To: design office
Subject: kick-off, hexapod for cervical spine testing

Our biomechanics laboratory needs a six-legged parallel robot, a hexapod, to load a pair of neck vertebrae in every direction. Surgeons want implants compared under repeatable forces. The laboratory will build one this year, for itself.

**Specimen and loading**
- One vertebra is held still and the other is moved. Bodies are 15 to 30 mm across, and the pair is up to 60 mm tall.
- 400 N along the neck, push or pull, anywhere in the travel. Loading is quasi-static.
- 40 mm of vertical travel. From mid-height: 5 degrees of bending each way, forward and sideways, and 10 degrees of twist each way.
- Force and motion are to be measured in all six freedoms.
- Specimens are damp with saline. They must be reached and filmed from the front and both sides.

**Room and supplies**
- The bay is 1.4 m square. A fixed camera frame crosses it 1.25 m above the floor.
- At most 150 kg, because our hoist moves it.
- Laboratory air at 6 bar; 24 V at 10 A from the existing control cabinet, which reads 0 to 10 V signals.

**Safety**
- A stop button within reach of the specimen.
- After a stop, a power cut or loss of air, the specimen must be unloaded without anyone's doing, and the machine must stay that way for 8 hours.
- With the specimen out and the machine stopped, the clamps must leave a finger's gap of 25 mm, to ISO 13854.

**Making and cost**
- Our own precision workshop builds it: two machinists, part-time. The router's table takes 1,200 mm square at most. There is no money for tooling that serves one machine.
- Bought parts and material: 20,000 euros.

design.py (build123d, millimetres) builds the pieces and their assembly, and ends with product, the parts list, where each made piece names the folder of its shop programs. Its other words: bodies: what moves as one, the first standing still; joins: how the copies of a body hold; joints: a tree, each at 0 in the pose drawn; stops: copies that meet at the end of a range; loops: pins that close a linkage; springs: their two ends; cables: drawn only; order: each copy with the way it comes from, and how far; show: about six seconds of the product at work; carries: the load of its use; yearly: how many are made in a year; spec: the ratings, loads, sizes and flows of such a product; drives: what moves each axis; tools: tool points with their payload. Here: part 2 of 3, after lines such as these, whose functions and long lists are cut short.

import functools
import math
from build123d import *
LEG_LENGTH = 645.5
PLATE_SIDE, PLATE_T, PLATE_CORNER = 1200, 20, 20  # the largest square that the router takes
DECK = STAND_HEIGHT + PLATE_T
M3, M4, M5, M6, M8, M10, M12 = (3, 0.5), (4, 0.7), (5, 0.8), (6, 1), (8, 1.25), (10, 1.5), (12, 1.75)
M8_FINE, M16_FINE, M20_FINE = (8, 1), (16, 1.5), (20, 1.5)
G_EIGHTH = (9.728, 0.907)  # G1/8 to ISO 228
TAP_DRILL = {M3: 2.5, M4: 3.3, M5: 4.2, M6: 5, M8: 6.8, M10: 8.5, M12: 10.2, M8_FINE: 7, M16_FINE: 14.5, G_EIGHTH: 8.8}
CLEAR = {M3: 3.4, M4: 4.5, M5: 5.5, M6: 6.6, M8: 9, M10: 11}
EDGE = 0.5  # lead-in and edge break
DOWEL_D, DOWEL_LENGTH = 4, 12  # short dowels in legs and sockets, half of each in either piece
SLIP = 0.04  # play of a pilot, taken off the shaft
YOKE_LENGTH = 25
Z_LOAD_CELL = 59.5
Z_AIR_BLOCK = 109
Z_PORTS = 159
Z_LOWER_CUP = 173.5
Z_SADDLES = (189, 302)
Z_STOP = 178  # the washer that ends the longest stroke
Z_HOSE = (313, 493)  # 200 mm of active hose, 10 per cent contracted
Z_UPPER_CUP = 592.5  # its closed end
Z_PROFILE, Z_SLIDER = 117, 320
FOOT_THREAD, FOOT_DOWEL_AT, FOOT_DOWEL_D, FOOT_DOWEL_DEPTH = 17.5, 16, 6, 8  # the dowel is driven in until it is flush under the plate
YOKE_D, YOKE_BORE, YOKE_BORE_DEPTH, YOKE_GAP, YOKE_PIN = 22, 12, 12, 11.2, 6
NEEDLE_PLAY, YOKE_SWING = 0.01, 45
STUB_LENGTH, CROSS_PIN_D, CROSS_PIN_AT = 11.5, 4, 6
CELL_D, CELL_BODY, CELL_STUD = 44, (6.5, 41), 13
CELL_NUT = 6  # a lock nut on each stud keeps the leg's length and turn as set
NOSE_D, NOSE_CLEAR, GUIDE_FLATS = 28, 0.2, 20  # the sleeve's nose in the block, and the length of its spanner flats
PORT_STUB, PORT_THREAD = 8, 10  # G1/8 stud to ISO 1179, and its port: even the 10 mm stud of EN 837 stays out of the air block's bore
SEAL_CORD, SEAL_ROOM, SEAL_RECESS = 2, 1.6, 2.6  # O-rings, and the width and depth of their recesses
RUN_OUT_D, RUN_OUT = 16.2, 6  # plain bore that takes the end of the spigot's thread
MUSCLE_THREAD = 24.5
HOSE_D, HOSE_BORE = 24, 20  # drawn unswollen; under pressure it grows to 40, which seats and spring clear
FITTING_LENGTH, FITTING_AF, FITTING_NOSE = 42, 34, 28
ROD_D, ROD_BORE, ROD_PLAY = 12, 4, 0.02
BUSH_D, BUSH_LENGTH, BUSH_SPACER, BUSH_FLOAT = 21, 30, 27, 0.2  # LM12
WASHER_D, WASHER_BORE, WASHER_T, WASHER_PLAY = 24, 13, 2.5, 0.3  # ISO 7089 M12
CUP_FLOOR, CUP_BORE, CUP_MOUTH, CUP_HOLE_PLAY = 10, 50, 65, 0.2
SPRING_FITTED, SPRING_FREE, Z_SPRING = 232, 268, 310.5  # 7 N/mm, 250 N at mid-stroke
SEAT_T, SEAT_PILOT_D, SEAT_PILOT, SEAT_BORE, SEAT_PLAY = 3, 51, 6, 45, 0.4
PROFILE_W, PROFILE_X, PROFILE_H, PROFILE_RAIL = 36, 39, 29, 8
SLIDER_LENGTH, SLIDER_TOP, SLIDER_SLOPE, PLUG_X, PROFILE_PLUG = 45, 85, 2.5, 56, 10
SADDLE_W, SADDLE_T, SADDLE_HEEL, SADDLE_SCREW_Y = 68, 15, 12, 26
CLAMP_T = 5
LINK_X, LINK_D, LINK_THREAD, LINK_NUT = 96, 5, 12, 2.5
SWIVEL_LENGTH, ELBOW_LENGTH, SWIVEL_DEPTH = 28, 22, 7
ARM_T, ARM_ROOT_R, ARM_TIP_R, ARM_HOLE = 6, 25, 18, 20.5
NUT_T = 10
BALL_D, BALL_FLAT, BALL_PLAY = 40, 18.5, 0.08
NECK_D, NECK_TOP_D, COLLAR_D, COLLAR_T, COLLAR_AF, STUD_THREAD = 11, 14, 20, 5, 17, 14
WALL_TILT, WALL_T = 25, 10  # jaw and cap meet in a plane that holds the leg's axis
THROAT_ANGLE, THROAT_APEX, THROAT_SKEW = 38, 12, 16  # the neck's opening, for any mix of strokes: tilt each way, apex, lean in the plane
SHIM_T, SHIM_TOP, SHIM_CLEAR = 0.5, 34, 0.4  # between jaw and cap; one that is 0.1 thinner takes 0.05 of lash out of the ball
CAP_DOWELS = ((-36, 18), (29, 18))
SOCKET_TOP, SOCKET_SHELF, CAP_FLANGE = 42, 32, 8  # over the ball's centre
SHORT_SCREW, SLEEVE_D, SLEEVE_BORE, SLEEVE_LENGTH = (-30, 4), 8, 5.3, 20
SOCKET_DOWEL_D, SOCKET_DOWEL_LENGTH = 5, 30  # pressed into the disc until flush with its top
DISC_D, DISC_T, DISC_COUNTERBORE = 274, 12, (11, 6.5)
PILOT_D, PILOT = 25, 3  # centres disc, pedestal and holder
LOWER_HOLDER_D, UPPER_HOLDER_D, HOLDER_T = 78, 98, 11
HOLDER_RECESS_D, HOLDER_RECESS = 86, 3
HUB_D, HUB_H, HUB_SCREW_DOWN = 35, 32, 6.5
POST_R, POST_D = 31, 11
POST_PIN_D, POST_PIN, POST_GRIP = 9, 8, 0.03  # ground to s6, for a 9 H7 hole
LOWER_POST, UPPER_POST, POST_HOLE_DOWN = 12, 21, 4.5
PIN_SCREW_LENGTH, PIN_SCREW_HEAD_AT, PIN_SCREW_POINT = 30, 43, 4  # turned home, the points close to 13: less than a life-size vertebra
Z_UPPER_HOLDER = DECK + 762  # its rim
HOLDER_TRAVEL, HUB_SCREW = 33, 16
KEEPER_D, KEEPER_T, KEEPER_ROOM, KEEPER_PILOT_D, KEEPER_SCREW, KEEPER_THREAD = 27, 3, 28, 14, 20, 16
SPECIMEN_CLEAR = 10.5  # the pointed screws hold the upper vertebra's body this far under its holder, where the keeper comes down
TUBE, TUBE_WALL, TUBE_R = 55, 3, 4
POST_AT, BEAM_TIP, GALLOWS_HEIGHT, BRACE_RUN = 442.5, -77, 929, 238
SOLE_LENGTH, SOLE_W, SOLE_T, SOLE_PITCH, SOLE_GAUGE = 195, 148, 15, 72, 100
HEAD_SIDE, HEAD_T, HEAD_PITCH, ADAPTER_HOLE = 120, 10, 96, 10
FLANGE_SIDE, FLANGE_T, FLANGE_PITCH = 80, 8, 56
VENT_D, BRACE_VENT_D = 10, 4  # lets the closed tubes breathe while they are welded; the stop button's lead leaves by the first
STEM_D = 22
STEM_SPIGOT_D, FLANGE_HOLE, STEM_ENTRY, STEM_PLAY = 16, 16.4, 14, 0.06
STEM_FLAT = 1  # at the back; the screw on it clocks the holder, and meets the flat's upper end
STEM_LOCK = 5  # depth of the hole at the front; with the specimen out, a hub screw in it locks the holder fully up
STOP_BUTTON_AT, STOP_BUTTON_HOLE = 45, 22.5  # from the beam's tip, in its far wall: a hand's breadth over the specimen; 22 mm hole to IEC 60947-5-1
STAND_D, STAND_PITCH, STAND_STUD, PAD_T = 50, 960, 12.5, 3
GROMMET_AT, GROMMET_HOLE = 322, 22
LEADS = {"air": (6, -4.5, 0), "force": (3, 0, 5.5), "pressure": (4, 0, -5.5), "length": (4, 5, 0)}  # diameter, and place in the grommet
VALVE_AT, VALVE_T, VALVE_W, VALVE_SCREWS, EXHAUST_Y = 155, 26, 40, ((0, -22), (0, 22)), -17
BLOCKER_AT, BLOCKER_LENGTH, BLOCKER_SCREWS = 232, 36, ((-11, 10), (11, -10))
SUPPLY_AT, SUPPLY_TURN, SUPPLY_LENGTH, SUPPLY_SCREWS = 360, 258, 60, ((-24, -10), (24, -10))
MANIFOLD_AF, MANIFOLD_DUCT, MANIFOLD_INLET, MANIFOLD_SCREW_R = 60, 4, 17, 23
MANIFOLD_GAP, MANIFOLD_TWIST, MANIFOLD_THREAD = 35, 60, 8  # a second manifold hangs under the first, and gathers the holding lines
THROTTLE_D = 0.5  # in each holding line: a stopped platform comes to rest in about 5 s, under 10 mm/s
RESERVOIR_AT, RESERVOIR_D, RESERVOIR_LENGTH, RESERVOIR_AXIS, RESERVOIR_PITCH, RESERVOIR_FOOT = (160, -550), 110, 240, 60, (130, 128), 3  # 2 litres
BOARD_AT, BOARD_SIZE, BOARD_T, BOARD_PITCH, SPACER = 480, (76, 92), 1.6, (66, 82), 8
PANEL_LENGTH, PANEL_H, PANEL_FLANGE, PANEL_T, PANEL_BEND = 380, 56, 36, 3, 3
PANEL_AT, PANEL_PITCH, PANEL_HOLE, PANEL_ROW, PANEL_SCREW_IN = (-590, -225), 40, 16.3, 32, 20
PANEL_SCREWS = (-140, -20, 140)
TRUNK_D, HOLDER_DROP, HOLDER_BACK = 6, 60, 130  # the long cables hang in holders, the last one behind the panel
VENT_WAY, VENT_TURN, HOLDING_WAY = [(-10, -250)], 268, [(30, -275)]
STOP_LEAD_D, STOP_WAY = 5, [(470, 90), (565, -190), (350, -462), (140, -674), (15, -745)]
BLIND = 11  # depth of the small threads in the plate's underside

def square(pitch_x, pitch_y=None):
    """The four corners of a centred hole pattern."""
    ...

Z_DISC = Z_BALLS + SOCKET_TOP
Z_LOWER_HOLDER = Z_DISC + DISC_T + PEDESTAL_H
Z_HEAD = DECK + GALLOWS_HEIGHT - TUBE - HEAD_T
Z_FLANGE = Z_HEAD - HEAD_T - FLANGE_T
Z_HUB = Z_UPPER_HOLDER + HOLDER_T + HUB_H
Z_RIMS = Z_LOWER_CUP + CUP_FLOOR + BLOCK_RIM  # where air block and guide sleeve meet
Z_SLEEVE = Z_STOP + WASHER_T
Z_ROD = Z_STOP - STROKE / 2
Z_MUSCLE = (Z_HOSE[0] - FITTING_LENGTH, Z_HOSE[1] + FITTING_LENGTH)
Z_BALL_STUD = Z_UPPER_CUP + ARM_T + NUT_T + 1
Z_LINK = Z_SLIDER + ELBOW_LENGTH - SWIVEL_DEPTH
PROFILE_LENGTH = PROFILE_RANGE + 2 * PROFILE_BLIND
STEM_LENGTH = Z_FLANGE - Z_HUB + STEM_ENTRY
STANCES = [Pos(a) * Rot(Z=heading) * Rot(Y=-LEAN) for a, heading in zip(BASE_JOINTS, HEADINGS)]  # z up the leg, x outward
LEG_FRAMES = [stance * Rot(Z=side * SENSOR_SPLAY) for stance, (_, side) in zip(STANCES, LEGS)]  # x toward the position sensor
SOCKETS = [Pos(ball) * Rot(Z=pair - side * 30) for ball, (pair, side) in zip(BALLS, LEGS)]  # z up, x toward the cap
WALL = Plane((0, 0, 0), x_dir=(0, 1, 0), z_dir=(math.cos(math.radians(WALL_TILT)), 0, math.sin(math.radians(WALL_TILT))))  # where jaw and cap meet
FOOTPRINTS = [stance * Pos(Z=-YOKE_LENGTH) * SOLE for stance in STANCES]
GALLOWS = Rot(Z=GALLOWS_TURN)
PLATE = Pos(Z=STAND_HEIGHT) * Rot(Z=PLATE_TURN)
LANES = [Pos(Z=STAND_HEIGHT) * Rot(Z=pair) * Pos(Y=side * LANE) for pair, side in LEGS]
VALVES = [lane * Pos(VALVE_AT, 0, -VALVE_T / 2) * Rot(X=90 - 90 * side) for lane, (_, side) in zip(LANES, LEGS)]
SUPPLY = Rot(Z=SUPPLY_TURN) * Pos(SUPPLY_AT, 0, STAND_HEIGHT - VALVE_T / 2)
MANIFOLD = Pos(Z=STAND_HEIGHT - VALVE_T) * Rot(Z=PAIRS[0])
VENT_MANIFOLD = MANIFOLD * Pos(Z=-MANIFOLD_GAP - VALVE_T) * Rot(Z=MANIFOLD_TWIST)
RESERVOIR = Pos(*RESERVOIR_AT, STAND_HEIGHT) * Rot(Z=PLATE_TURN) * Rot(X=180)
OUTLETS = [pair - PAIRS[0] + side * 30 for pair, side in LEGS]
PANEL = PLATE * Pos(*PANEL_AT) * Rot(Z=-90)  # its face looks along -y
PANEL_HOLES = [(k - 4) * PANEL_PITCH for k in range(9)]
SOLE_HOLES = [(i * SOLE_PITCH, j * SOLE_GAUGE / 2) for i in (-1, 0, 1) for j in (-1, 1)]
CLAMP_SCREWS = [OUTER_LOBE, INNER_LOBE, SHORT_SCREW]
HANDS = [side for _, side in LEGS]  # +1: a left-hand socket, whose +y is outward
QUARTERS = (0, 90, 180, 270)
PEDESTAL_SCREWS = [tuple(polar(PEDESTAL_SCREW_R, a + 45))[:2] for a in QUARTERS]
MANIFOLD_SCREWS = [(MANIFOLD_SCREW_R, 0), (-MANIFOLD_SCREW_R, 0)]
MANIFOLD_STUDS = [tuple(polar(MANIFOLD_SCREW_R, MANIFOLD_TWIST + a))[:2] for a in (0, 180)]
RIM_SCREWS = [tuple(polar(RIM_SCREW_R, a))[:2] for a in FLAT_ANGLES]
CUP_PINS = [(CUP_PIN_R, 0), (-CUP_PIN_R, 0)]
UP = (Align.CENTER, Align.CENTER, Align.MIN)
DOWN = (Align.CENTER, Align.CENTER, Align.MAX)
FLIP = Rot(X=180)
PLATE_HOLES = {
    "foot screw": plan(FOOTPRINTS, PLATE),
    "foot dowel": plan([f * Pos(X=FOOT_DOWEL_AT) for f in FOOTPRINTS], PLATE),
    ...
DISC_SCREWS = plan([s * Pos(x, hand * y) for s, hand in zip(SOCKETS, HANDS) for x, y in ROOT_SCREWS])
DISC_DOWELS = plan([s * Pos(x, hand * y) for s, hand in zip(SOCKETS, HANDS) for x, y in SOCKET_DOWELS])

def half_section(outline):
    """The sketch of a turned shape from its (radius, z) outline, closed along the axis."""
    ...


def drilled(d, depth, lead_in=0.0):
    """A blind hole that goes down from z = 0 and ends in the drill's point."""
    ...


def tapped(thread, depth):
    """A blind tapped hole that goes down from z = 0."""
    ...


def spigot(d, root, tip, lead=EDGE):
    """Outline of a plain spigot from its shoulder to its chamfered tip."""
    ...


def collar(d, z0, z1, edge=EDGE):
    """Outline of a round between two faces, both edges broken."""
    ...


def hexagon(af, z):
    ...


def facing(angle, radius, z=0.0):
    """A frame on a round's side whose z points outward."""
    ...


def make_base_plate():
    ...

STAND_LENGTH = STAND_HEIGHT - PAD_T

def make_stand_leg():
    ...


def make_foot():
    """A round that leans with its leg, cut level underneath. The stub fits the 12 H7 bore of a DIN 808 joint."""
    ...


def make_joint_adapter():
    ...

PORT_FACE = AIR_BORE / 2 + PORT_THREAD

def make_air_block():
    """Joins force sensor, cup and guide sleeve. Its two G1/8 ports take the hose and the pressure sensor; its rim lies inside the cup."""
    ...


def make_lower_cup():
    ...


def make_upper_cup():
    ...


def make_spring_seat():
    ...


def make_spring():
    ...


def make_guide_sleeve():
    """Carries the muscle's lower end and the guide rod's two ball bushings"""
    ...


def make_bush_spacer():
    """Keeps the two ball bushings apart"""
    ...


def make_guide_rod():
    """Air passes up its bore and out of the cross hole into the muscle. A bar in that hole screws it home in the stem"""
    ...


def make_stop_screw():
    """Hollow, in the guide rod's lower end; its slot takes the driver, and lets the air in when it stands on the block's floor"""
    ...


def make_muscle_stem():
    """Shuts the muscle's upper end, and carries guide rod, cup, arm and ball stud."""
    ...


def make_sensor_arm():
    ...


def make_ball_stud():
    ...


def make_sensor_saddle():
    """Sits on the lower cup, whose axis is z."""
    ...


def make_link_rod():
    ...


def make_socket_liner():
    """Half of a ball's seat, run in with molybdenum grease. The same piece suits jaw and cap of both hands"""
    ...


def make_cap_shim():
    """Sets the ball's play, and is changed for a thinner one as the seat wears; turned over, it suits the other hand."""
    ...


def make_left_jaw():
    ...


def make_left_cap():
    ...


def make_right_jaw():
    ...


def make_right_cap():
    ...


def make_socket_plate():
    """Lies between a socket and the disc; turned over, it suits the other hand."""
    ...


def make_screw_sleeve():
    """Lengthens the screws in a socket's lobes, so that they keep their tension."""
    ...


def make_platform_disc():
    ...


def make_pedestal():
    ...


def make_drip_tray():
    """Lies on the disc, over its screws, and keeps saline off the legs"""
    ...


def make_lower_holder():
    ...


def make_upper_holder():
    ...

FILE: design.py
def post_outline(height):
    return [*spigot(POST_PIN_D + POST_GRIP, 0, -POST_PIN)[::-1], *spigot(POST_D, 0, height)]


def holder_post(height):
    """Pressed into its holder; a pointed screw runs through its tip."""
    with BuildPart() as post:
        revolve(half_section(post_outline(height)), Axis.Z)
        with Locations(facing(0, 0, height - POST_HOLE_DOWN)):
            Cylinder(M5[0] / 2, 2 * POST_D, mode=Mode.SUBTRACT)
    return post.part


def make_lower_post():
    return holder_post(LOWER_POST)


def make_upper_post():
    return holder_post(UPPER_POST)


# ================================================================ gallows; x runs from the robot's axis to the post
def tube_section(plane):
    with BuildSketch(plane) as section:
        RectangleRounded(TUBE, TUBE, TUBE_R)
        RectangleRounded(TUBE - 2 * TUBE_WALL, TUBE - 2 * TUBE_WALL, TUBE_R - TUBE_WALL, mode=Mode.SUBTRACT)
    return section.sketch


COLUMN_LENGTH = GALLOWS_HEIGHT - SOLE_T - TUBE / 2  # lengths are along the tubes' axes
BEAM_LENGTH = POST_AT - BEAM_TIP
BRACE_LENGTH = BRACE_RUN * math.sqrt(2)


def make_gallows_post():
    with BuildPart() as post:
        extrude(tube_section(Plane.XY), amount=COLUMN_LENGTH + TUBE)
        split(bisect_by=Plane((0, 0, COLUMN_LENGTH), z_dir=(1, 0, -1)))
    return post.part


def make_gallows_beam():
    with BuildPart() as beam:
        extrude(tube_section(Plane.YZ), amount=BEAM_LENGTH + TUBE)
        split(bisect_by=Plane((BEAM_LENGTH, 0, 0), z_dir=(-1, 0, 1)))
        with Locations(Pos(X=STOP_BUTTON_AT) * facing(90, 0)):
            Cylinder(STOP_BUTTON_HOLE / 2, TUBE, align=UP, mode=Mode.SUBTRACT)
    return beam.part


def make_gallows_brace():
    with BuildPart() as brace:
        extrude(tube_section(Plane.YZ), amount=BRACE_LENGTH, both=True)
        for end in (-1, 1):
            split(bisect_by=Plane((end * BRACE_LENGTH / 2, 0, 0), z_dir=(-end, 0, -1)))
        with Locations((0, 0, TUBE / 2)):
            Cylinder(BRACE_VENT_D / 2, 3 * TUBE_WALL, mode=Mode.SUBTRACT)
    return brace.part


def make_sole_plate():
    with BuildPart() as plate:
        with BuildSketch():
            RectangleRounded(SOLE_LENGTH, SOLE_W, 2)
        extrude(amount=SOLE_T)
        with Locations(*SOLE_HOLES):
            Hole(CLEAR[M10] / 2)
        Hole(VENT_D / 2)
    return plate.part


def make_head_plate():
    with BuildPart() as plate:
        with BuildSketch():
            RectangleRounded(HEAD_SIDE, HEAD_SIDE, 2)
        extrude(amount=HEAD_T)
        with Locations(*square(HEAD_PITCH)):
            Hole(M8[0] / 2)
    return plate.part


def make_adapter_plate():
    """The play round its screws lets the upper holder be set over the lower."""
    with BuildPart() as plate:
        with BuildSketch():
            RectangleRounded(HEAD_SIDE, HEAD_SIDE, 2)
        extrude(amount=HEAD_T)
        with Locations(*square(HEAD_PITCH)):
            Hole(ADAPTER_HOLE / 2)
        with Locations(*square(FLANGE_PITCH)):
            Hole(M6[0] / 2)
    return plate.part


def make_stem_flange():
    with BuildPart() as flange:
        with BuildSketch():
            RectangleRounded(FLANGE_SIDE, FLANGE_SIDE, 2)
        extrude(amount=FLANGE_T)
        Hole(FLANGE_HOLE / 2)
        with Locations(*square(FLANGE_PITCH)):
            Hole(CLEAR[M6] / 2)
    return flange.part


STEM_FLAT_FROM, STEM_FLAT_LENGTH = STEM_ENTRY - HUB_SCREW_DOWN - M5[0] / 2 - EDGE, HOLDER_TRAVEL + M5[0] + EDGE
STEM_OUTLINE = [*spigot(STEM_D - STEM_PLAY, STEM_LENGTH, 0, 1)[::-1], *spigot(STEM_SPIGOT_D, STEM_LENGTH, STEM_LENGTH + FLANGE_T - 2)]
KEEPER_RECESS = PILOT + EDGE
KEEPER_SEAT = [(KEEPER_PILOT_D / 2 + EDGE, 0), (KEEPER_PILOT_D / 2, EDGE), (KEEPER_PILOT_D / 2, KEEPER_RECESS)]


def make_hanging_stem():
    with BuildPart() as stem:
        revolve(half_section(STEM_OUTLINE), Axis.Z)
        with Locations((0, STEM_D - STEM_FLAT, STEM_FLAT_FROM)):
            Box(STEM_D, STEM_D, STEM_FLAT_LENGTH, align=UP, mode=Mode.SUBTRACT)
        with Locations(facing(270, STEM_D / 2, STEM_ENTRY - HUB_SCREW_DOWN + HOLDER_TRAVEL)):
            add(drilled(CLEAR[M5], STEM_LOCK), mode=Mode.SUBTRACT)
        with Locations(FLIP):
            add(tapped(M6, KEEPER_RECESS + KEEPER_THREAD), mode=Mode.SUBTRACT)
        revolve(half_section(KEEPER_SEAT), Axis.Z, mode=Mode.SUBTRACT)
    return stem.part


KEEPER_OUTLINE = [*collar(KEEPER_D, -KEEPER_T, 0, 0.3), *spigot(KEEPER_PILOT_D - 2 * SLIP, 0, PILOT)]
KEEPER_SINK = 2.24 * M6[0]


def make_holder_keeper():
    """Screwed to the stem's end from below, through the holder"""
    with BuildPart() as keeper:
        revolve(half_section(KEEPER_OUTLINE), Axis.Z)
        with Locations(Pos(Z=-KEEPER_T) * FLIP):
            CounterSinkHole(CLEAR[M6] / 2, KEEPER_SINK / 2, KEEPER_T + PILOT, 90)
    return keeper.part


# ================================================================ air and wiring under the plate
def make_manifold():
    """One G1/8 port from below, and one to each leg: one copy feeds the valves, the other the holding lines"""
    with BuildPart() as manifold:
        extrude(hexagon(MANIFOLD_AF, 0), amount=VALVE_T)
        with Locations(FLIP):
            add(drilled(TAP_DRILL[G_EIGHTH], MANIFOLD_INLET), mode=Mode.SUBTRACT)
            Cylinder(G_EIGHTH[0] / 2, PORT_THREAD, align=DOWN, mode=Mode.SUBTRACT)
        with Locations(*[facing(a, MANIFOLD_AF / 2, VALVE_T / 2) for a in OUTLETS]):
            add(tapped(G_EIGHTH, PORT_THREAD), mode=Mode.SUBTRACT)
            Cylinder(MANIFOLD_DUCT / 2, MANIFOLD_AF / 2, align=DOWN, mode=Mode.SUBTRACT)
        with Locations(*MANIFOLD_SCREWS):
            Hole(CLEAR[M4] / 2)
        with Locations(*[Pos(*p) * FLIP for p in MANIFOLD_STUDS]):
            add(tapped(M4, MANIFOLD_THREAD + 1), mode=Mode.SUBTRACT)
    return manifold.part


def make_connector_panel():
    """An angle under the plate's edge, for the sockets, the air inlet and the vent button"""
    with BuildPart() as panel:
        with BuildSketch(Plane.YZ) as section:
            Polygon((0, 0), (0, -PANEL_H), (PANEL_T, -PANEL_H), (PANEL_T, -PANEL_T), (PANEL_FLANGE, -PANEL_T), (PANEL_FLANGE, 0), align=None)
            fillet(section.vertices().sort_by_distance((PANEL_T, -PANEL_T))[0], PANEL_BEND)
            fillet(section.vertices().sort_by_distance((0, 0))[0], PANEL_BEND + PANEL_T)
        extrude(amount=PANEL_LENGTH / 2, both=True)
        with Locations(*[(x, PANEL_SCREW_IN) for x in PANEL_SCREWS]):
            Hole(CLEAR[M4] / 2, 2 * PANEL_T)
        with Locations(*[Pos(x, 0, -PANEL_ROW) * Rot(X=90) for x in PANEL_HOLES]):
            Hole(PANEL_HOLE / 2, 2 * PANEL_T)
    return panel.part


def make_leg_board():
    """Bridge amplifier, fuses and sockets for one leg"""
    with BuildPart() as board:
        with BuildSketch():
            Rectangle(*BOARD_SIZE)
            with Locations(*square(*BOARD_PITCH)):
                Circle(3.2 / 2, mode=Mode.SUBTRACT)
        extrude(amount=BOARD_T)
    return board.part


# ================================================================ the specimen: an enlarged model of two neck vertebrae, spines toward -x
BODY_R = PIN_SCREW_HEAD_AT - PIN_SCREW_LENGTH + 3  # the screws' points sink 3 into it
FORAMEN_D = 9.5  # lets the side screws through
TALL, LONG = (0, 0, 1), (1, 0, 0)
# Each bone: the way in which it is widest, then its stations on the +y side, from the holder's face: x, y, z, greater and lesser radius.
LOWER_BONES = {
    "pedicle": (TALL, [(-4, 5, 12, 7, 5), (-15, 17, 12, 7, 5), (-20, 36, 11, 7, 5), (-14, 54, 4, 7, 5)]),
    "pillar": (LONG, [(-8, 56, -33, 3, 2), (-8, 56, -27, 8, 6), (-8, 56, -14, 13, 9), (-7, 56, -2, 15, 10), (-5, 55, 6, 14, 8), (-3, 54, 10, 9, 4)]),
    "lamina": (TALL, [(-11, 55, -1, 8, 5), (-27, 45, 6, 12, 6), (-45, 27, 4, 11, 6), (-59, 12, -2, 8, 6), (-69, 5, -7, 6.5, 5.5), (-75, 6, -11, 3, 2.5)]),
    "root of the process": (TALL, [(5, 5, 12, 7, 5), (17, 18, 12, 8, 6), (23, 36, 11, 8, 7), (19, 53, 5, 8, 6)]),
    "process": (TALL, [(-3, 56, -6, 6, 5), (7, 56, 1, 14, 8), (16, 55, 4, 16, 9.5), (25, 54, 4, 12, 8), (31, 53, 4, 4, 3)]),
    "tubercle": ((0, 1, 0), [(22, 52, 10, 6, 4), (37, 51, 10, 8, 5), (45, 50, -2, 8, 4), (39, 51, -15, 8, 4.5), (25, 53, -17, 7, 4.5), (12, 55, -6, 5, 4)]),
}
UPPER_BONES = {
    "pedicle": (TALL, [(-4, 5, -14, 7, 5), (-15, 17, -14, 7, 5), (-20, 38, -14, 7, 5), (-11, 60, -14, 7, 5)]),
    "pillar": (LONG, [(-11, 62, -43, 4, 3), (-11, 62, -38, 9, 6), (-8, 62, -26, 14, 9), (-5, 62, -10, 14.5, 10), (0, 62, 5, 11, 9), (3, 62, 15, 7, 6), (4, 62, 20, 2.5, 2)]),
    "lamina": (TALL, [(-10, 61, -17, 10, 5), (-26, 46, -18, 13, 6), (-41, 28, -22, 12, 6), (-52, 15, -29, 9, 5.5), (-59, 10, -36, 6, 4), (-63, 9, -42, 2.5, 2)]),
    "root of the process": (TALL, [(5, 5, -15, 7, 5), (17, 18, -15, 8, 6), (26, 36, -14, 8, 7), (29, 56, -12, 8, 7)]),
    "process": (TALL, [(2, 61, -8, 6, 4), (15, 59, -6, 12, 8), (28, 57, -8, 17, 11), (39, 55, -13, 16, 10), (46, 54, -16, 9, 6), (48, 54, -17, 3, 2)]),
}


def bone(widest, stations):
    """A smooth rod, lofted through oval sections."""
    path = Spline(*[s[:3] for s in stations])
    with BuildPart() as rod:
        for x, y, z, greater, lesser in stations:
            along = path.tangent_at(Vector(x, y, z))
            with BuildSketch(Plane((x, y, z), x_dir=Vector(widest) - along * along.dot(Vector(widest)), z_dir=along)):
                Ellipse(greater, lesser)
        loft()
    return rod.part


def vertebra(bones, clear, height, screw_z):
    """The body rises (or hangs) from clear to height over the holder's face; four pits take the holder's pointed screws."""
    sense = math.copysign(1, height)
    side = [bone(*shape) for shape in bones.values()]
    with BuildPart() as model:
        revolve(half_section([(BODY_R - 1, clear), (BODY_R, clear + sense * 2), (BODY_R, height - sense * 3), (BODY_R - 3, height)]), Axis.Z)
        for piece in side:
            add(piece)
            add(piece.mirror(Plane.XZ))
        if clear:
            Cylinder(KEEPER_ROOM / 2, 2 * abs(clear), mode=Mode.SUBTRACT)
        with Locations(*[facing(a, BODY_R - 3, screw_z) for a in QUARTERS]):
            Cone(0, M5[0] / 2, PIN_SCREW_POINT, align=UP, mode=Mode.SUBTRACT)
        with Locations(*[facing(a, BODY_R - 3 + PIN_SCREW_POINT, screw_z) for a in QUARTERS]):
            Cylinder(CLEAR[M5] / 2, POST_R - BODY_R, align=UP, mode=Mode.SUBTRACT)
        with Locations(*[facing(a, PIN_SCREW_HEAD_AT - 2, screw_z) for a in (90, 270)]):
            Cylinder(FORAMEN_D / 2, BALL_D, align=UP, mode=Mode.SUBTRACT)
    return model.part


def make_lower_vertebra():
    return vertebra(LOWER_BONES, 0, 22, LOWER_POST - POST_HOLE_DOWN)


def make_upper_vertebra():
    return vertebra(UPPER_BONES, -SPECIMEN_CLEAR, -29, POST_HOLE_DOWN - UPPER_POST)


# ================================================================ bought parts
@functools.cache
def cap_screw(d, length):
    """ISO 4762."""
    head, key = {3: (5.5, 2.5), 4: (7, 3), 5: (8.5, 4), 6: (10, 5)}[d]
    with BuildPart() as screw:
        revolve(half_section([*spigot(d, 0, -length, d / 10)[::-1], *spigot(head, 0, d, d / 10)]), Axis.Z)
        extrude(hexagon(key, d), amount=-0.55 * d, mode=Mode.SUBTRACT)
    return screw.part


@functools.cache
def button_screw(d, length):
    """ISO 7380."""
    head, high, key = {6: (10.5, 3.3, 4), 8: (14, 4.4, 5), 10: (17.5, 5.5, 6)}[d]
    with BuildPart() as screw:
        with BuildSketch(Plane.XZ):
            with BuildLine():
                Polyline((0.36 * d, high), (0, high), (0, -length), (0.4 * d, -length), (d / 2, d / 10 - length), (d / 2, 0), (head / 2, 0), (head / 2, 0.15 * high))
                RadiusArc((head / 2, 0.15 * high), (0.36 * d, high), -head * 0.6)
            make_face()
        revolve(axis=Axis.Z)
        extrude(hexagon(key, high), amount=-0.6 * high, mode=Mode.SUBTRACT)
    return screw.part


@functools.cache
def countersunk_screw(d, length):
    """ISO 10642."""
    with BuildPart() as screw:
        revolve(half_section([*spigot(d, -0.62 * d, -length, d / 10)[::-1], (1.12 * d, 0)]), Axis.Z)
        extrude(hexagon({4: 2.5, 6: 4, 10: 6}[d], 0), amount=-0.44 * d, mode=Mode.SUBTRACT)
    return screw.part


@functools.cache
def nut(d, af, high):
    with BuildPart() as blank:
        extrude(hexagon(af, 0), amount=high)
        revolve(half_section([(af / 2, 0), (af * 0.6, af * 0.06), (af * 0.6, high - af * 0.06), (af / 2, high)]), Axis.Z, mode=Mode.INTERSECT)
        Hole(d / 2)
    return blank.part


@functools.cache
def turned(*outline, bore=0):
    """A bought round part from its (radius, z) outline."""
    with BuildPart() as part:
        revolve(half_section(outline), Axis.Z)
        if bore:
            Hole(bore / 2)
    return part.part


def dowel(d, length):
    """ISO 2338."""
    return turned(*collar(d, 0, length, d / 10))


def o_ring(bore):
    with BuildPart() as ring:
        Torus((bore + SEAL_CORD) / 2, SEAL_CORD / 2)
    return ring.part


def make_yoke():
    """Half of a universal joint; its ears lie along y and its hub points up."""
    ear, nose = YOKE_GAP / 2 - 0.2, YOKE_D / 2
    with BuildPart() as yoke:
        revolve(half_section([(nose * 0.8, -ear - 1), (nose, 0), *spigot(YOKE_D, 1, YOKE_LENGTH)]), Axis.Z)
        with BuildSketch(Plane.XZ):
            Circle(ear)
            Polygon((ear, 0), (ear, 5), (nose + 1, 13), (nose + 1, YOKE_LENGTH), (-nose - 1, YOKE_LENGTH), (-nose - 1, 13), (-ear, 5), (-ear, 0), align=None)
        extrude(amount=YOKE_D, both=True, mode=Mode.INTERSECT)
        Box(2 * YOKE_D, YOKE_GAP, YOKE_D + 0.5, mode=Mode.SUBTRACT)
        with Locations((0, 0, YOKE_LENGTH)):
            Cylinder(YOKE_BORE / 2, YOKE_BORE_DEPTH, align=DOWN, mode=Mode.SUBTRACT)
        with Locations(facing(90, 0)):
            Cylinder(YOKE_PIN / 2, 2 * YOKE_D, mode=Mode.SUBTRACT)
        with Locations(facing(90, 0, YOKE_LENGTH - CROSS_PIN_AT)):
            Cylinder(CROSS_PIN_D / 2, 2 * YOKE_D, mode=Mode.SUBTRACT)
    return yoke.part


def make_joint_cross():
    with BuildPart() as cross:
        Box(YOKE_GAP - 0.1, YOKE_GAP - 0.1, 9)
        with Locations(facing(0, 0), facing(90, 0)):
            Cylinder((YOKE_PIN - NEEDLE_PLAY) / 2, YOKE_D - 1)
    return cross.part


CELL_LENGTH = Z_AIR_BLOCK - Z_LOAD_CELL
CELL_OUTLET = (CELL_D / 2 + 9, sum(CELL_BODY) / 2)


def make_force_sensor():
    with BuildPart() as cell:
        revolve(half_section(collar(M12[0], -CELL_STUD, CELL_LENGTH + CELL_STUD, 1)), Axis.Z)
        revolve(half_section(collar(CELL_D, *CELL_BODY, 1.5)), Axis.Z)
        with Locations(facing(90, 0, CELL_OUTLET[1])):
            Cylinder(3.5, CELL_OUTLET[0], align=UP)
        with BuildSketch(Plane(facing(90, 0, CELL_OUTLET[1]))):
            SlotCenterPoint((3, 0), (6, 0), 13)  # boss of the lead's plug
        extrude(amount=CELL_D / 2 + 2)
    return cell.part


GAUGE_PLUG = (69, 28)  # the pressure sensor's angled plug: out from the port, and down the leg


def make_pressure_sensor():
    """Stands on its G1/8 port; the plug points along +x."""
    with BuildPart() as sensor:
        revolve(half_section([*spigot(G_EIGHTH[0], 0, -PORT_STUB)[::-1], (8, 0), (8, 8), *collar(22, 8, 57, 1.5), (7, 57), (7, 63)]), Axis.Z)
        extrude(hexagon(19, 0), amount=8)
        with Locations((0, 0, GAUGE_PLUG[0])):
            Box(15, 15, 14)
        with Locations(facing(0, 0, GAUGE_PLUG[0])):
            Cylinder(3.5, GAUGE_PLUG[1], align=UP)
        with Locations(Pos(Z=-PORT_STUB)):
            Cylinder(1.5, PORT_STUB, align=UP, mode=Mode.SUBTRACT)
    return sensor.part


ELBOW_MOUTH = (19, 15)  # out from the port, and to the side
SECOND_MOUTH = 32
FITTING_MOUTH = 15


def air_elbow(*heights):
    """Push-in elbow for 6 mm tube, with a mouth along +x at each height."""
    with BuildPart() as elbow:
        revolve(half_section([*spigot(G_EIGHTH[0], 0, -PORT_STUB)[::-1], *spigot(11, 0, heights[-1] + 6, 1.5)]), Axis.Z)
        extrude(hexagon(13, 0), amount=6)
        with Locations(*[facing(0, 0, z) for z in heights]):
            Cylinder(5, ELBOW_MOUTH[1], align=UP)
            Cylinder(3, ELBOW_MOUTH[1], align=UP, mode=Mode.SUBTRACT)
        with Locations(Pos(Z=-PORT_STUB)):
            Cylinder(2.5, PORT_STUB + heights[-1], align=UP, mode=Mode.SUBTRACT)
    return elbow.part


def straight_fitting(tube, bore):
    """Push-in fitting for a tube of that diameter."""
    with BuildPart() as fitting:
        revolve(half_section([*spigot(G_EIGHTH[0], 0, -PORT_STUB)[::-1], *spigot(tube + 5, 0, FITTING_MOUTH)]), Axis.Z)
        extrude(hexagon(13, 0), amount=7)
        Hole(bore / 2)
        Cylinder(tube / 2, FITTING_MOUTH, align=UP, mode=Mode.SUBTRACT)
    return fitting.part


def make_muscle_end():
    """Flange and union nut of the muscle, tapped M16 x 1.5; the hose leaves at the top."""
    with BuildPart() as end:
        revolve(half_section([(FITTING_AF / 2 - 1, 0), (FITTING_AF / 2 + 1.5, 2), (FITTING_AF / 2 + 1.5, 21), (FITTING_AF / 2 - 0.5, 23), (FITTING_NOSE / 2, FITTING_LENGTH)]), Axis.Z)
        extrude(hexagon(FITTING_AF, 0), amount=FITTING_LENGTH, mode=Mode.INTERSECT)
        Hole(TAP_DRILL[M16_FINE] / 2)
        for d, depth in ((M16_FINE[0] + 2 * SEAL_ROOM, SEAL_RECESS), (RUN_OUT_D, RUN_OUT), (M16_FINE[0], MUSCLE_THREAD)):
            Cylinder(d / 2, depth, align=UP, mode=Mode.SUBTRACT)
    return end.part

GROOVE = (PROFILE_X + 3, 2.2, 2)  # the profile's clamping grooves: lower edge, width, depth
RAIL_X = PROFILE_X + PROFILE_H


def profile_section(play=0.0):
    half, rail = PROFILE_W / 2 + play, 13 + play
    low, wide, deep = GROOVE
    side = [(PROFILE_X, half), (low, half), (low, half - deep), (low + wide, half - deep), (low + wide, half), (RAIL_X + play, half), (RAIL_X + play, rail),
            (RAIL_X + 3 - play, rail), (RAIL_X + 3 - play, rail + 2.5), (RAIL_X + 5 + play, rail + 2.5), (RAIL_X + PROFILE_RAIL + play, rail - 1)]
    with BuildSketch() as section:
        Polygon(*[(x, -y) for x, y in side], *side[::-1], align=None)
    return section.sketch


def make_position_sensor():
    with BuildPart() as sensor:
        extrude(profile_section(), amount=PROFILE_LENGTH)
        with Locations((PLUG_X, 0)):
            Cylinder(6.5, PROFILE_PLUG, align=DOWN)
            Cylinder(8, 3, align=DOWN)  # the plug's collar
    return sensor.part


def make_magnet_slider():
    with BuildPart() as slider:
        with Locations((RAIL_X, 0)):
            Box(SLIDER_TOP - RAIL_X, PROFILE_W + 2, SLIDER_LENGTH, align=(Align.MIN, Align.CENTER, Align.CENTER))
        chamfer(slider.edges().filter_by(Axis.Z).group_by(Axis.X)[-1], 2)
        with BuildSketch(Plane.XZ):
            half = SLIDER_LENGTH / 2
            Polygon((RAIL_X, -half), (SLIDER_TOP, SLIDER_SLOPE - half), (SLIDER_TOP, half - SLIDER_SLOPE), (RAIL_X, half), align=None)
        extrude(amount=PROFILE_W, both=True, mode=Mode.INTERSECT)
        extrude(profile_section(0.1), amount=SLIDER_LENGTH, both=True, mode=Mode.SUBTRACT)
        with Locations(facing(0, SLIDER_TOP)):
            Cylinder(M5[0] / 2, 7.5, align=DOWN, mode=Mode.SUBTRACT)
    return slider.part


def make_sensor_clamp():
    """The lip, toward -y, lands in the profile's groove before the heel tips onto the saddle, so the screw clamps the profile."""
    reach = SADDLE_SCREW_Y - PROFILE_W / 2
    lip = GROOVE[0] - PROFILE_X
    with BuildPart() as clamp:
        with BuildSketch(Plane.YZ):
            Polygon((7, 0.2), (7, CLAMP_T), (-reach - 1.8, CLAMP_T), (-reach - 1.8, lip), (-reach + 0.2, lip), (-reach + 0.2, 0.8), (5, 0.8), (5, 0.2), align=None)
        extrude(amount=SADDLE_T / 2, both=True)
        Hole(CLEAR[M4] / 2)
    return clamp.part


def make_angle_joint():
    """Angle ball joint about its ball: socket tapped along z, stud toward -x."""
    neck = LINK_X - SLIDER_TOP
    with BuildPart() as joint:
        Sphere(6.5)
        Cylinder(4, ELBOW_LENGTH, align=UP)
        with Locations(facing(180, 0)):
            add(turned((2.2, 0), (2.2, neck - 4), (4, neck - 2), (4, neck), (M5[0] / 2, neck), (M5[0] / 2, neck + 6)))
        with Locations((0, 0, ELBOW_LENGTH)):
            Cylinder(M5[0] / 2, SWIVEL_DEPTH + 3, align=DOWN, mode=Mode.SUBTRACT)
    return joint.part


def make_axial_joint():
    """In-line ball joint: a stud above z = 0, the socket tapped from below."""
    with BuildPart() as joint:
        revolve(half_section([*collar(12, -SWIVEL_LENGTH, 12 - SWIVEL_LENGTH, 2.5)[:3], (4.5, 13 - SWIVEL_LENGTH), (4.5, -7), (3, -6), (3, -3), (4.5, -2), (4.5, 0), *spigot(M5[0], 0, ARM_T + 4.5)]), Axis.Z)
        with Locations((0, 0, -SWIVEL_LENGTH)):
            Cylinder(M5[0] / 2, SWIVEL_DEPTH + 3, align=UP, mode=Mode.SUBTRACT)
    return joint.part


def make_ball():
    with BuildPart() as ball:
        Sphere(BALL_D / 2)
        split(bisect_by=Plane.XY.offset(-BALL_FLAT))
        with Locations(Pos(Z=-BALL_FLAT) * FLIP):
            add(tapped(M10, STUD_THREAD + 2), mode=Mode.SUBTRACT)
    return ball.part


def make_pin_screw():
    with BuildPart() as screw:
        revolve(half_section([(0, -PIN_SCREW_LENGTH), (M5[0] / 2, PIN_SCREW_POINT - PIN_SCREW_LENGTH), (M5[0] / 2, 0), *spigot(8.5, 0, 5)]), Axis.Z)
        extrude(hexagon(4, 5), amount=-2.75, mode=Mode.SUBTRACT)
    return screw.part


VALVE_PORTS = [Pos(0, y) * facing(a, VALVE_W / 2) for a, y in ((180, 0), (180, EXHAUST_Y), (0, 0), (180, -EXHAUST_Y), (0, EXHAUST_Y))]  # supply, exhaust, work, two spare
VALVE_PLUG = (34, 107)


def make_proportional_valve():
    """Spool valve with its solenoid and electronics along y; with two of its five ports plugged it fills, holds and vents."""
    with BuildPart() as valve:
        with BuildSketch():
            with Locations((0, 1)):
                Rectangle(VALVE_W, 60)
            with Locations((0, 63)):
                RectangleRounded(VALVE_W + 6, 66, 3)
        extrude(amount=VALVE_T / 2, both=True)
        with Locations(facing(90, 96)):
            Cylinder(7.5, 19, align=UP)
        with Locations(Pos(0, VALVE_PLUG[1]) * facing(0, 0)):
            Cylinder(6, VALVE_PLUG[0], align=UP)
        with Locations(*VALVE_SCREWS):
            Hole(CLEAR[M4] / 2)
        with Locations(*VALVE_PORTS):
            Cylinder(G_EIGHTH[0] / 2, PORT_THREAD, align=DOWN, mode=Mode.SUBTRACT)
    return valve.part


SOLENOID_W, COIL_TIP, COLLET = 32, 46, 2
BLOCKER_MOUTHS = [facing(a, reach + COLLET) for a, reach in ((180, BLOCKER_LENGTH / 2), (0, BLOCKER_LENGTH / 2), (270, SOLENOID_W / 2))]  # from the spool, to the muscle, holding line
SUPPLY_MOUTHS = [facing(a, SUPPLY_LENGTH / 2 + COLLET) for a in (0, 180)]  # in, out
SUPPLY_COIL = -14
SUPPLY_PORTS = [facing(270, SOLENOID_W / 2), Pos(X=-SUPPLY_COIL) * facing(90, SOLENOID_W / 2)]  # exhaust, and a gauge port on the inlet's side


def poppet_valve(length, screws, coil_at, mouths, ports=()):
    """A valve that lies flat on two screws, its coil or spring along y; mouths: push-in connectors and their tubes."""
    with BuildPart() as valve:
        Box(length, SOLENOID_W, VALVE_T)
        with Locations(Pos(X=coil_at) * facing(90, 0)):
            Cylinder(9.5, COIL_TIP, align=UP)
        for mouth, tube in mouths:
            with Locations(mouth):
                Cylinder(tube / 2 + 2.5, COLLET, align=DOWN)
                Cylinder(tube / 2, 12, align=DOWN, mode=Mode.SUBTRACT)
        for place in ports:
            with Locations(place):
                Cylinder(G_EIGHTH[0] / 2, PORT_THREAD, align=DOWN, mode=Mode.SUBTRACT)
        with Locations(*screws):
            Hole(CLEAR[M4] / 2)
    return valve.part


def make_blocking_valve():
    """Under current it joins the muscle to its proportional valve; without, to the holding line."""
    return poppet_valve(BLOCKER_LENGTH, BLOCKER_SCREWS, 0, zip(BLOCKER_MOUTHS, (6, 6, 4)))


def make_holding_regulator():
    """The supply passes through it along x; its third mouth gives the holding pressure."""
    with BuildPart() as regulator:
        add(poppet_valve(BLOCKER_LENGTH, BLOCKER_SCREWS, 0, zip(BLOCKER_MOUTHS, (6, 6, 6))))
        with Locations(facing(90, COIL_TIP)):
            Cylinder(11, 16, align=UP)  # locking knob
    return regulator.part


RESERVOIR_PORTS = [facing(a, RESERVOIR_LENGTH / 2, RESERVOIR_AXIS) for a in (180, 0)]  # in, out


def make_air_reservoir():
    """A welded tank along x on two feet, with a G1/8 boss in each end."""
    shell, wall, boss = RESERVOIR_LENGTH - 8, 1.5, PORT_THREAD + 2
    with BuildPart() as tank:
        with Locations(facing(0, 0, RESERVOIR_AXIS)):
            add(turned(*collar(RESERVOIR_D, -shell / 2, shell / 2, 16)))
        with Locations(*[(side * RESERVOIR_PITCH[0] / 2, 0) for side in (1, -1)]):
            Box(20, RESERVOIR_PITCH[1] + 14, RESERVOIR_FOOT, align=UP)
            Box(20, RESERVOIR_D / 2, RESERVOIR_AXIS / 2, align=UP)
        with Locations(facing(0, 0, RESERVOIR_AXIS)):
            add(turned(*collar(RESERVOIR_D - 2 * wall, wall - shell / 2, shell / 2 - wall, 15)), mode=Mode.SUBTRACT)
        with Locations(*RESERVOIR_PORTS):
            Cylinder(10, boss, align=DOWN)
            Cylinder(G_EIGHTH[0] / 2, boss, align=DOWN, mode=Mode.SUBTRACT)
        with Locations(*square(*RESERVOIR_PITCH)):
            Hole(CLEAR[M4] / 2, RESERVOIR_FOOT)
    return tank.part


def make_supply_valve():
    """Without current it shuts the inlet and empties the manifold."""
    return poppet_valve(SUPPLY_LENGTH, SUPPLY_SCREWS, SUPPLY_COIL, zip(SUPPLY_MOUTHS, (6, 6)), SUPPLY_PORTS)


SWITCH_LENGTH = 42


def make_pressure_switch():
    with BuildPart() as switch:
        revolve(half_section([*spigot(G_EIGHTH[0], 0, -PORT_STUB)[::-1], *spigot(16, 0, SWITCH_LENGTH, 2)]), Axis.Z)
        extrude(hexagon(17, 0), amount=12)
    return switch.part


BUTTON_THREAD, BUTTON_BARREL, BUTTON_DEPTH, RING_D, RING_T = (22, 1), 14, 27, 30, 7


def make_stop_button():
    """A mushroom of 40 mm; its contacts and their plug lie in line with the threaded barrel."""
    return turned((9, -BUTTON_DEPTH), (9, -BUTTON_BARREL), *spigot(BUTTON_THREAD[0], 0, -BUTTON_BARREL)[::-1],
                  (14.5, 0), (14.5, 10), (11, 10), (11, 16), (20, 19), (20, 26), (16, 30), (8, 32))


def make_lock_ring():
    """Knurled; the fingers reach it through the beam's open end."""
    return turned(*collar(RING_D, 0, RING_T), bore=BUTTON_THREAD[0])


def make_lead_grommet():
    """Squeezed in the plate, it grips the stop button's lead and keeps it off the sole plate's edge."""
    return turned((VENT_D / 2 + 2, -1.5), (VENT_D / 2 + 3, 0), (VENT_D / 2, 0), (VENT_D / 2, PLATE_T), bore=STOP_LEAD_D)


def make_blanking_plug():
    """DIN 908."""
    with BuildPart() as plug:
        revolve(half_section([*spigot(G_EIGHTH[0], 0, -PORT_STUB)[::-1], *spigot(14, 0, 3)]), Axis.Z)
        extrude(hexagon(5, 3), amount=-5, mode=Mode.SUBTRACT)
    return plug.part


def make_silencer():
    with BuildPart() as silencer:
        revolve(half_section([*spigot(G_EIGHTH[0], 0, -PORT_STUB)[::-1], (5.5, 0), (5.5, 5), (4, 20)]), Axis.Z)
        extrude(hexagon(12, 0), amount=5)
    return silencer.part


def make_grommet():
    """Slit to each hole, so that plugged leads go in; squeezed in the plate, it grips them."""
    with BuildPart() as grommet:
        revolve(half_section([(GROMMET_HOLE / 2, -PLATE_T), (GROMMET_HOLE / 2, 0), (GROMMET_HOLE / 2 + 3, 0), (GROMMET_HOLE / 2 + 2, 1.5)]), Axis.Z)
        for d, x, y in LEADS.values():
            with Locations((x, y)):
                Hole(d / 2)
    return grommet.part


HOLDER_STUD = 9


def make_cable_holder():
    """A post with a snap ring for a cable along x."""
    with BuildPart() as holder:
        revolve(half_section([*spigot(M4[0], 0, -HOLDER_STUD)[::-1], (4, 0), (4, HOLDER_DROP)]), Axis.Z)
        extrude(hexagon(10, 0), amount=5)
        with Locations(facing(0, 0, HOLDER_DROP)):
            Cylinder(TRUNK_D / 2 + 2, 9)
            Cylinder(TRUNK_D / 2, 9, mode=Mode.SUBTRACT)
        with Locations((0, 0, HOLDER_DROP)):
            Box(9, TRUNK_D - 1.5, TRUNK_D, align=UP, mode=Mode.SUBTRACT)
    return holder.part


def stand_off(thread, af, length, stud_length, tapped_length):
    """Hexagon spacer with a stud below z = 0 and a thread in its top."""
    with BuildPart() as spacer:
        extrude(hexagon(af, 0), amount=length)
        Cylinder(thread[0] / 2, stud_length, align=DOWN)
        with Locations((0, 0, length)):
            Cylinder(thread[0] / 2, tapped_length, align=DOWN, mode=Mode.SUBTRACT)
    return spacer.part


PANEL_STUB = 16


def panel_part(front, bore=0):
    """A socket, inlet or button whose M16 x 1.5 barrel goes through the panel."""
    return turned(*spigot(M16_FINE[0], 0, -PANEL_STUB, 1)[::-1], *front, bore=bore)


# ================================================================ places of the copies
def on_legs(place):
    return [frame * place for frame in LEG_FRAMES]


def at(z):
    return on_legs(Pos(Z=z))


def on_caps(points, out=WALL_T):
    """Frames on the outer faces of the sockets' caps, or so far out from their split."""
    return [s * WALL.location * Pos(hand * along, up, out) for s, hand in zip(SOCKETS, HANDS) for along, up in points]


def beneath(points):
    """Frames on the plate's underside whose z points down."""
    return [PLATE * Pos(*p) * FLIP for p in points]


LINERS = [s * WALL.location * Rot(Z=hand * THROAT_SKEW) * Rot(Y=turn) for s, hand in zip(SOCKETS, HANDS) for turn in (180, 0)]  # in the jaw, in the cap
SHIMS = [s * WALL.location * (Location() if hand > 0 else Pos(Z=SHIM_T) * Rot(Y=180)) for s, hand in zip(SOCKETS, HANDS)]
HUB_SCREW_TIPS = [STEM_D / 2 - (STEM_FLAT if a == 90 else STEM_PLAY / 2) for a in QUARTERS]
SEAL_SEATS = (Z_MUSCLE[0] + SEAL_RECESS / 2, Z_MUSCLE[1] - SEAL_RECESS / 2)
GAUGE_PORT, AIR_PORT = facing(270, PORT_FACE, Z_PORTS), facing(90, PORT_FACE, Z_PORTS)
CLAMPS = [f * facing(0, PROFILE_X, z) * Rot(Z=turn) * Pos(Y=SADDLE_SCREW_Y) for f in LEG_FRAMES for z in Z_SADDLES for turn in (0, 180)]
LOWER_POSTS = [Rot(Z=a) * Pos(POST_R, 0, Z_LOWER_HOLDER + HOLDER_T) for a in QUARTERS]
UPPER_POSTS = [Rot(Z=a) * Pos(POST_R, 0, Z_UPPER_HOLDER + HOLDER_RECESS) * FLIP for a in QUARTERS]
PIN_SCREWS = [post * facing(0, PIN_SCREW_HEAD_AT - POST_R, high - POST_HOLE_DOWN) for posts, high in ((LOWER_POSTS, LOWER_POST), (UPPER_POSTS, UPPER_POST)) for post in posts]
BRACE = GALLOWS * Pos(POST_AT - TUBE / 2 - BRACE_RUN / 2, 0, DECK + GALLOWS_HEIGHT - TUBE - BRACE_RUN / 2) * Rot(Y=45)
MANIFOLD_PORTS = [MANIFOLD * facing(a, MANIFOLD_AF / 2, VALVE_T / 2) for a in OUTLETS]
VENT_PORTS = [Pos(Z=-MANIFOLD_GAP - VALVE_T) * p for p in MANIFOLD_PORTS]
INLET = Pos(MANIFOLD.position) * Rot(Z=SUPPLY_TURN) * FLIP
VENT_OUTLET = Pos(VENT_MANIFOLD.position) * Rot(Z=VENT_TURN) * FLIP
RESERVOIR_ELBOWS = [RESERVOIR * port * Rot(Z=turn) for port, turn in zip(RESERVOIR_PORTS, (75, -55))]  # swivelled inward, and up over the long cables
VALVE_SCREW_PLACES = [p * Pos(Z=VALVE_T) for p in beneath(PLATE_HOLES["valve"])] + [VENT_MANIFOLD * Pos(*p) * FLIP for p in MANIFOLD_SCREWS]
PANEL_PLACES = [PANEL * Pos(x, 0, -PANEL_ROW) * Rot(X=90) for x in PANEL_HOLES]

if __name__ == "__main__":
    foot, yoke, cross, adapter, cell, block = make_foot(), make_yoke(), make_joint_cross(), make_joint_adapter(), make_force_sensor(), make_air_block()
    gauge, elbow, seal, lower_cup, upper_cup = make_pressure_sensor(), air_elbow(ELBOW_MOUTH[0]), o_ring(M16_FINE[0]), make_lower_cup(), make_upper_cup()
    guide, guide_rod, stop_screw, muscle_end, muscle_stem = make_guide_sleeve(), make_guide_rod(), make_stop_screw(), make_muscle_end(), make_muscle_stem()
    seat, spring, arm, ball_stud, ball, saddle = make_spring_seat(), make_spring(), make_sensor_arm(), make_ball_stud(), make_ball(), make_sensor_saddle()
    profile, slider, clamp, link_rod = make_position_sensor(), make_magnet_slider(), make_sensor_clamp(), make_link_rod()
    angle_joint, axial_joint, socket_plate, sleeve = make_angle_joint(), make_axial_joint(), make_socket_plate(), make_screw_sleeve()
    left_jaw, right_jaw, left_cap, right_cap = make_left_jaw(), make_right_jaw(), make_left_cap(), make_right_cap()
    lower_post, upper_post, pin_screw, stand_leg = make_lower_post(), make_upper_post(), make_pin_screw(), make_stand_leg()
    valve, blocker, silencer, fitting = make_proportional_valve(), make_blocking_valve(), make_silencer(), straight_fitting(6, MANIFOLD_DUCT)
    board, spacer, plug, grommet, holder = make_leg_board(), stand_off(M3, 5.5, SPACER, 6, 6), make_blanking_plug(), make_grommet(), make_cable_holder()
    hose = turned((HOSE_D / 2, 0), (HOSE_D / 2, Z_HOSE[1] - Z_HOSE[0]), bore=HOSE_BORE)
    liner, bush_spacer, manifold, nose_seal = make_socket_liner(), make_bush_spacer(), make_manifold(), o_ring(NOSE_D)
    throttle, shim, manifold_spacer = straight_fitting(4, THROTTLE_D), make_cap_shim(), stand_off(M4, 7, MANIFOLD_GAP, MANIFOLD_THREAD, BLIND)
    bush = turned(*collar(BUSH_D, 0, BUSH_LENGTH), bore=ROD_D)
    washer = turned((WASHER_D / 2, 0), (WASHER_D / 2, WASHER_T), bore=WASHER_BORE)
    pad = turned((STAND_D / 2 - 2, -PAD_T), (STAND_D / 2 - 2, 0))
    socket = panel_part([(10, 0), (10, 4), (6, 4), (6, 14)])
    safety_socket = panel_part([(10, 0), (10, 4), (6, 4), (6, 13)])
    inlet = panel_part([(10, 0), (10, 5), (6, 5), (6, 12)], bore=6)
    vent_button = panel_part([(11, 0), (11, 10), (8, 10), (8, 17), (7, 18)])

    assembly = Compound(children=[
        PLATE * make_base_plate(),  # Base plate
        *[PLATE * Pos(x, y, -STAND_LENGTH) * stand_leg for x, y in PLATE_HOLES["stand"]],  # Stand leg
        *[PLATE * Pos(x, y, -STAND_LENGTH) * pad for x, y in PLATE_HOLES["stand"]],  # Rubber pad
        *[s * Pos(Z=-YOKE_LENGTH) * foot for s in STANCES],  # Foot
        *[f * Pos(FOOT_DOWEL_AT, 0, -PLATE_T) * dowel(FOOT_DOWEL_D, PLATE_T + FOOT_DOWEL_DEPTH) for f in FOOTPRINTS],  # Foot dowel
        *[p * countersunk_screw(10, 35) for p in beneath(PLATE_HOLES["foot screw"])],  # Foot screw
        *[s * Rot(Z=90) * FLIP * yoke for s in STANCES],  # Lower yoke
        *[s * cross for s in STANCES],  # Joint cross
        *[s * yoke for s in STANCES],  # Upper yoke
        *[s * facing(a, -10, z) * dowel(CROSS_PIN_D, 20) for s in STANCES for a, z in ((0, CROSS_PIN_AT - YOKE_LENGTH), (90, YOKE_LENGTH - CROSS_PIN_AT))],  # Cross pin
        *[s * Pos(Z=YOKE_LENGTH) * adapter for s in STANCES],  # Joint adapter
        *[p * cell for p in at(Z_LOAD_CELL)],  # Force sensor
        *[f * Pos(Z=z) * nut(12, 18, CELL_NUT) for f in LEG_FRAMES for z in (Z_LOAD_CELL, Z_AIR_BLOCK - CELL_NUT)],  # Sensor nut
        *[p * block for p in at(Z_AIR_BLOCK)],  # Air block
        *[p * gauge for p in on_legs(GAUGE_PORT)],  # Pressure sensor
        *[p * elbow for p in on_legs(AIR_PORT) + [INLET, *RESERVOIR_ELBOWS]],  # Air elbow
        *[p * lower_cup for p in at(Z_LOWER_CUP)],  # Lower cup
        *[p * guide for p in at(Z_SLEEVE)],  # Guide sleeve
        *[f * Pos(*p, Z_LOWER_CUP) * FLIP * cap_screw(4, 30) for f in LEG_FRAMES for p in RIM_SCREWS],  # Cup screw
        *[f * Pos(Z=Z_SLEEVE + z) * bush for f in LEG_FRAMES for z in (0, BUSH_LENGTH + BUSH_SPACER)],  # Guide bush
        *[p * bush_spacer for p in at(Z_SLEEVE + BUSH_LENGTH)],  # Bush spacer
        *[p * washer for p in at(Z_STOP)],  # Stop washer
        *[p * stop_screw for p in at(Z_ROD)],  # Stop screw
        *[p * nose_seal for p in at(Z_RIMS - SEAL_RECESS / 2)],  # Sleeve O-ring
        *[f * Pos(Z=z) * seal for f in LEG_FRAMES for z in SEAL_SEATS],  # O-ring
        *[p * muscle_end for p in at(Z_MUSCLE[0])],  # Muscle lower end
        *[p * hose for p in at(Z_HOSE[0])],  # Muscle hose
        *[p * FLIP * muscle_end for p in at(Z_MUSCLE[1])],  # Muscle upper end
        *[p * guide_rod for p in at(Z_ROD)],  # Guide rod
        *[p * muscle_stem for p in at(Z_MUSCLE[1])],  # Muscle stem
        *[f * Pos(*p, Z_UPPER_CUP - CUP_FLOOR - DOWEL_LENGTH / 2) * dowel(DOWEL_D, DOWEL_LENGTH) for f in LEG_FRAMES for p in CUP_PINS],  # Cup dowel
        *[f * p * seat for f in LEG_FRAMES for p in (Pos(Z=Z_SPRING - SEAT_T), Pos(Z=Z_SPRING + SPRING_FITTED + SEAT_T) * FLIP)],  # Spring seat
        *[p * spring for p in at(Z_SPRING)],  # Spring
        *[p * FLIP * upper_cup for p in at(Z_UPPER_CUP)],  # Upper cup
        *[p * arm for p in at(Z_UPPER_CUP)],  # Sensor arm
        *[p * nut(20, 30, NUT_T) for p in at(Z_UPPER_CUP + ARM_T)],  # Cup nut
        *[p * ball_stud for p in at(Z_BALL_STUD)],  # Ball stud
        *[p * ball for p in at(LEG_LENGTH)],  # Ball
        *[f * Pos(Z=z) * saddle for f in LEG_FRAMES for z in Z_SADDLES],  # Sensor saddle
        *[f * facing(0, PROFILE_X - 0.12, z) * countersunk_screw(4, 12) for f in LEG_FRAMES for z in Z_SADDLES],  # Saddle screw
        *[p * profile for p in at(Z_PROFILE)],  # Position sensor
        *[p * slider for p in at(Z_SLIDER)],  # Magnet slider
        *[p * clamp for p in CLAMPS],  # Sensor clamp
        *[p * Pos(Z=CLAMP_T) * cap_screw(4, 12) for p in CLAMPS],  # Clamp screw
        *[p * angle_joint for p in on_legs(Pos(LINK_X, 0, Z_SLIDER))],  # Angle joint
        *[p * link_rod for p in on_legs(Pos(LINK_X, 0, Z_LINK))],  # Link rod
        *[p * axial_joint for p in on_legs(Pos(LINK_X, 0, Z_UPPER_CUP))],  # Axial joint
        *[f * Pos(LINK_X, 0, z) * nut(5, 8, LINK_NUT) for f in LEG_FRAMES for z in (Z_SLIDER + ELBOW_LENGTH, Z_UPPER_CUP - SWIVEL_LENGTH - LINK_NUT, Z_UPPER_CUP + ARM_T)],  # Link nut
        *[s * right_jaw for s in SOCKETS[0::2]],  # Right jaw
        *[s * left_jaw for s in SOCKETS[1::2]],  # Left jaw
        *[s * right_cap for s in SOCKETS[0::2]],  # Right cap
        *[s * left_cap for s in SOCKETS[1::2]],  # Left cap
        *[p * liner for p in LINERS],  # Socket liner
        *[p * shim for p in SHIMS],  # Cap shim
        *[p * dowel(DOWEL_D, DOWEL_LENGTH) for p in on_caps(CAP_DOWELS, -DOWEL_LENGTH / 2)],  # Cap dowel
        *[p * sleeve for p in on_caps(CLAMP_SCREWS[:2])],  # Screw sleeve
        *[p * Pos(Z=SLEEVE_LENGTH) * cap_screw(5, 45) for p in on_caps(CLAMP_SCREWS[:2])],  # Long cap screw
        *[p * cap_screw(5, 20) for p in on_caps(CLAMP_SCREWS[2:])],  # Short cap screw
        *[s * (Pos(Z=SOCKET_SHELF) if hand > 0 else Pos(Z=SOCKET_TOP) * FLIP) * socket_plate for s, hand in zip(SOCKETS, HANDS)],  # Socket plate
        *[Pos(*p, Z_DISC + DISC_T - SOCKET_DOWEL_LENGTH) * dowel(SOCKET_DOWEL_D, SOCKET_DOWEL_LENGTH) for p in DISC_DOWELS],  # Socket dowel
        Pos(Z=Z_DISC) * make_platform_disc(),  # Platform disc
        *[Pos(*p, Z_DISC + DISC_T - DISC_COUNTERBORE[1]) * cap_screw(6, 25) for p in DISC_SCREWS],  # Disc screw
        Pos(Z=Z_DISC + DISC_T) * make_pedestal(),  # Pedestal
        Pos(Z=Z_DISC + DISC_T) * make_drip_tray(),  # Drip tray
        Pos(Z=Z_LOWER_HOLDER) * make_lower_holder(),  # Lower holder
        *[Pos(*p, Z_DISC) * FLIP * cap_screw(6, 50) for p in PEDESTAL_SCREWS],  # Pedestal screw
        *[p * lower_post for p in LOWER_POSTS],  # Lower post
        *[p * upper_post for p in UPPER_POSTS],  # Upper post
        *[p * pin_screw for p in PIN_SCREWS],  # Pointed screw
        Pos(Z=Z_LOWER_HOLDER + HOLDER_T) * make_lower_vertebra(),  # Lower vertebra
        Pos(Z=Z_UPPER_HOLDER + HOLDER_RECESS) * make_upper_vertebra(),  # Upper vertebra
        Pos(Z=Z_UPPER_HOLDER) * make_upper_holder(),  # Upper holder
        *[facing(a, tip + HUB_SCREW, Z_HUB - HUB_SCREW_DOWN) * cap_screw(5, HUB_SCREW) for a, tip in zip(QUARTERS, HUB_SCREW_TIPS)],  # Hub screw
        Pos(Z=Z_FLANGE - STEM_LENGTH) * make_hanging_stem(),  # Hanging stem
        Pos(Z=Z_FLANGE - STEM_LENGTH) * make_holder_keeper(),  # Holder keeper
        Pos(Z=Z_FLANGE - STEM_LENGTH - KEEPER_T) * FLIP * countersunk_screw(6, KEEPER_SCREW),  # Keeper screw
        GALLOWS * Pos(Z=Z_FLANGE) * make_stem_flange(),  # Stem flange
        *[GALLOWS * Pos(*p, Z_FLANGE) * FLIP * button_screw(6, 16) for p in square(FLANGE_PITCH)],  # Stem screw
        GALLOWS * Pos(Z=Z_HEAD - HEAD_T) * make_adapter_plate(),  # Adapter plate
        *[GALLOWS * Pos(*p, Z_HEAD - HEAD_T) * FLIP * button_screw(8, 20) for p in square(HEAD_PITCH)],  # Head screw

        GALLOWS * Pos(Z=Z_HEAD) * make_head_plate(),  # Head plate
        GALLOWS * Pos(BEAM_TIP, 0, DECK + GALLOWS_HEIGHT - TUBE / 2) * make_gallows_beam(),  # Gallows beam
        GALLOWS * Pos(POST_AT, 0, DECK + SOLE_T) * make_gallows_post(),  # Gallows post
        BRACE * make_gallows_brace(),  # Gallows brace
        GALLOWS * Pos(POST_AT, 0, DECK) * make_sole_plate(),  # Sole plate
        *[GALLOWS * Pos(POST_AT + x, y, DECK + SOLE_T) * button_screw(10, 30) for x, y in SOLE_HOLES],  # Gallows screw
        *[lane * Pos(GROMMET_AT, 0, PLATE_T) * grommet for lane in LANES],  # Grommet
        *[v * valve for v in VALVES],  # Proportional valve
        *[p * silencer for p in [v * VALVE_PORTS[1] for v in VALVES] + [SUPPLY * SUPPLY_PORTS[0]]],  # Silencer
        *[v * p * plug for v in VALVES for p in VALVE_PORTS[3:]],  # Blanking plug
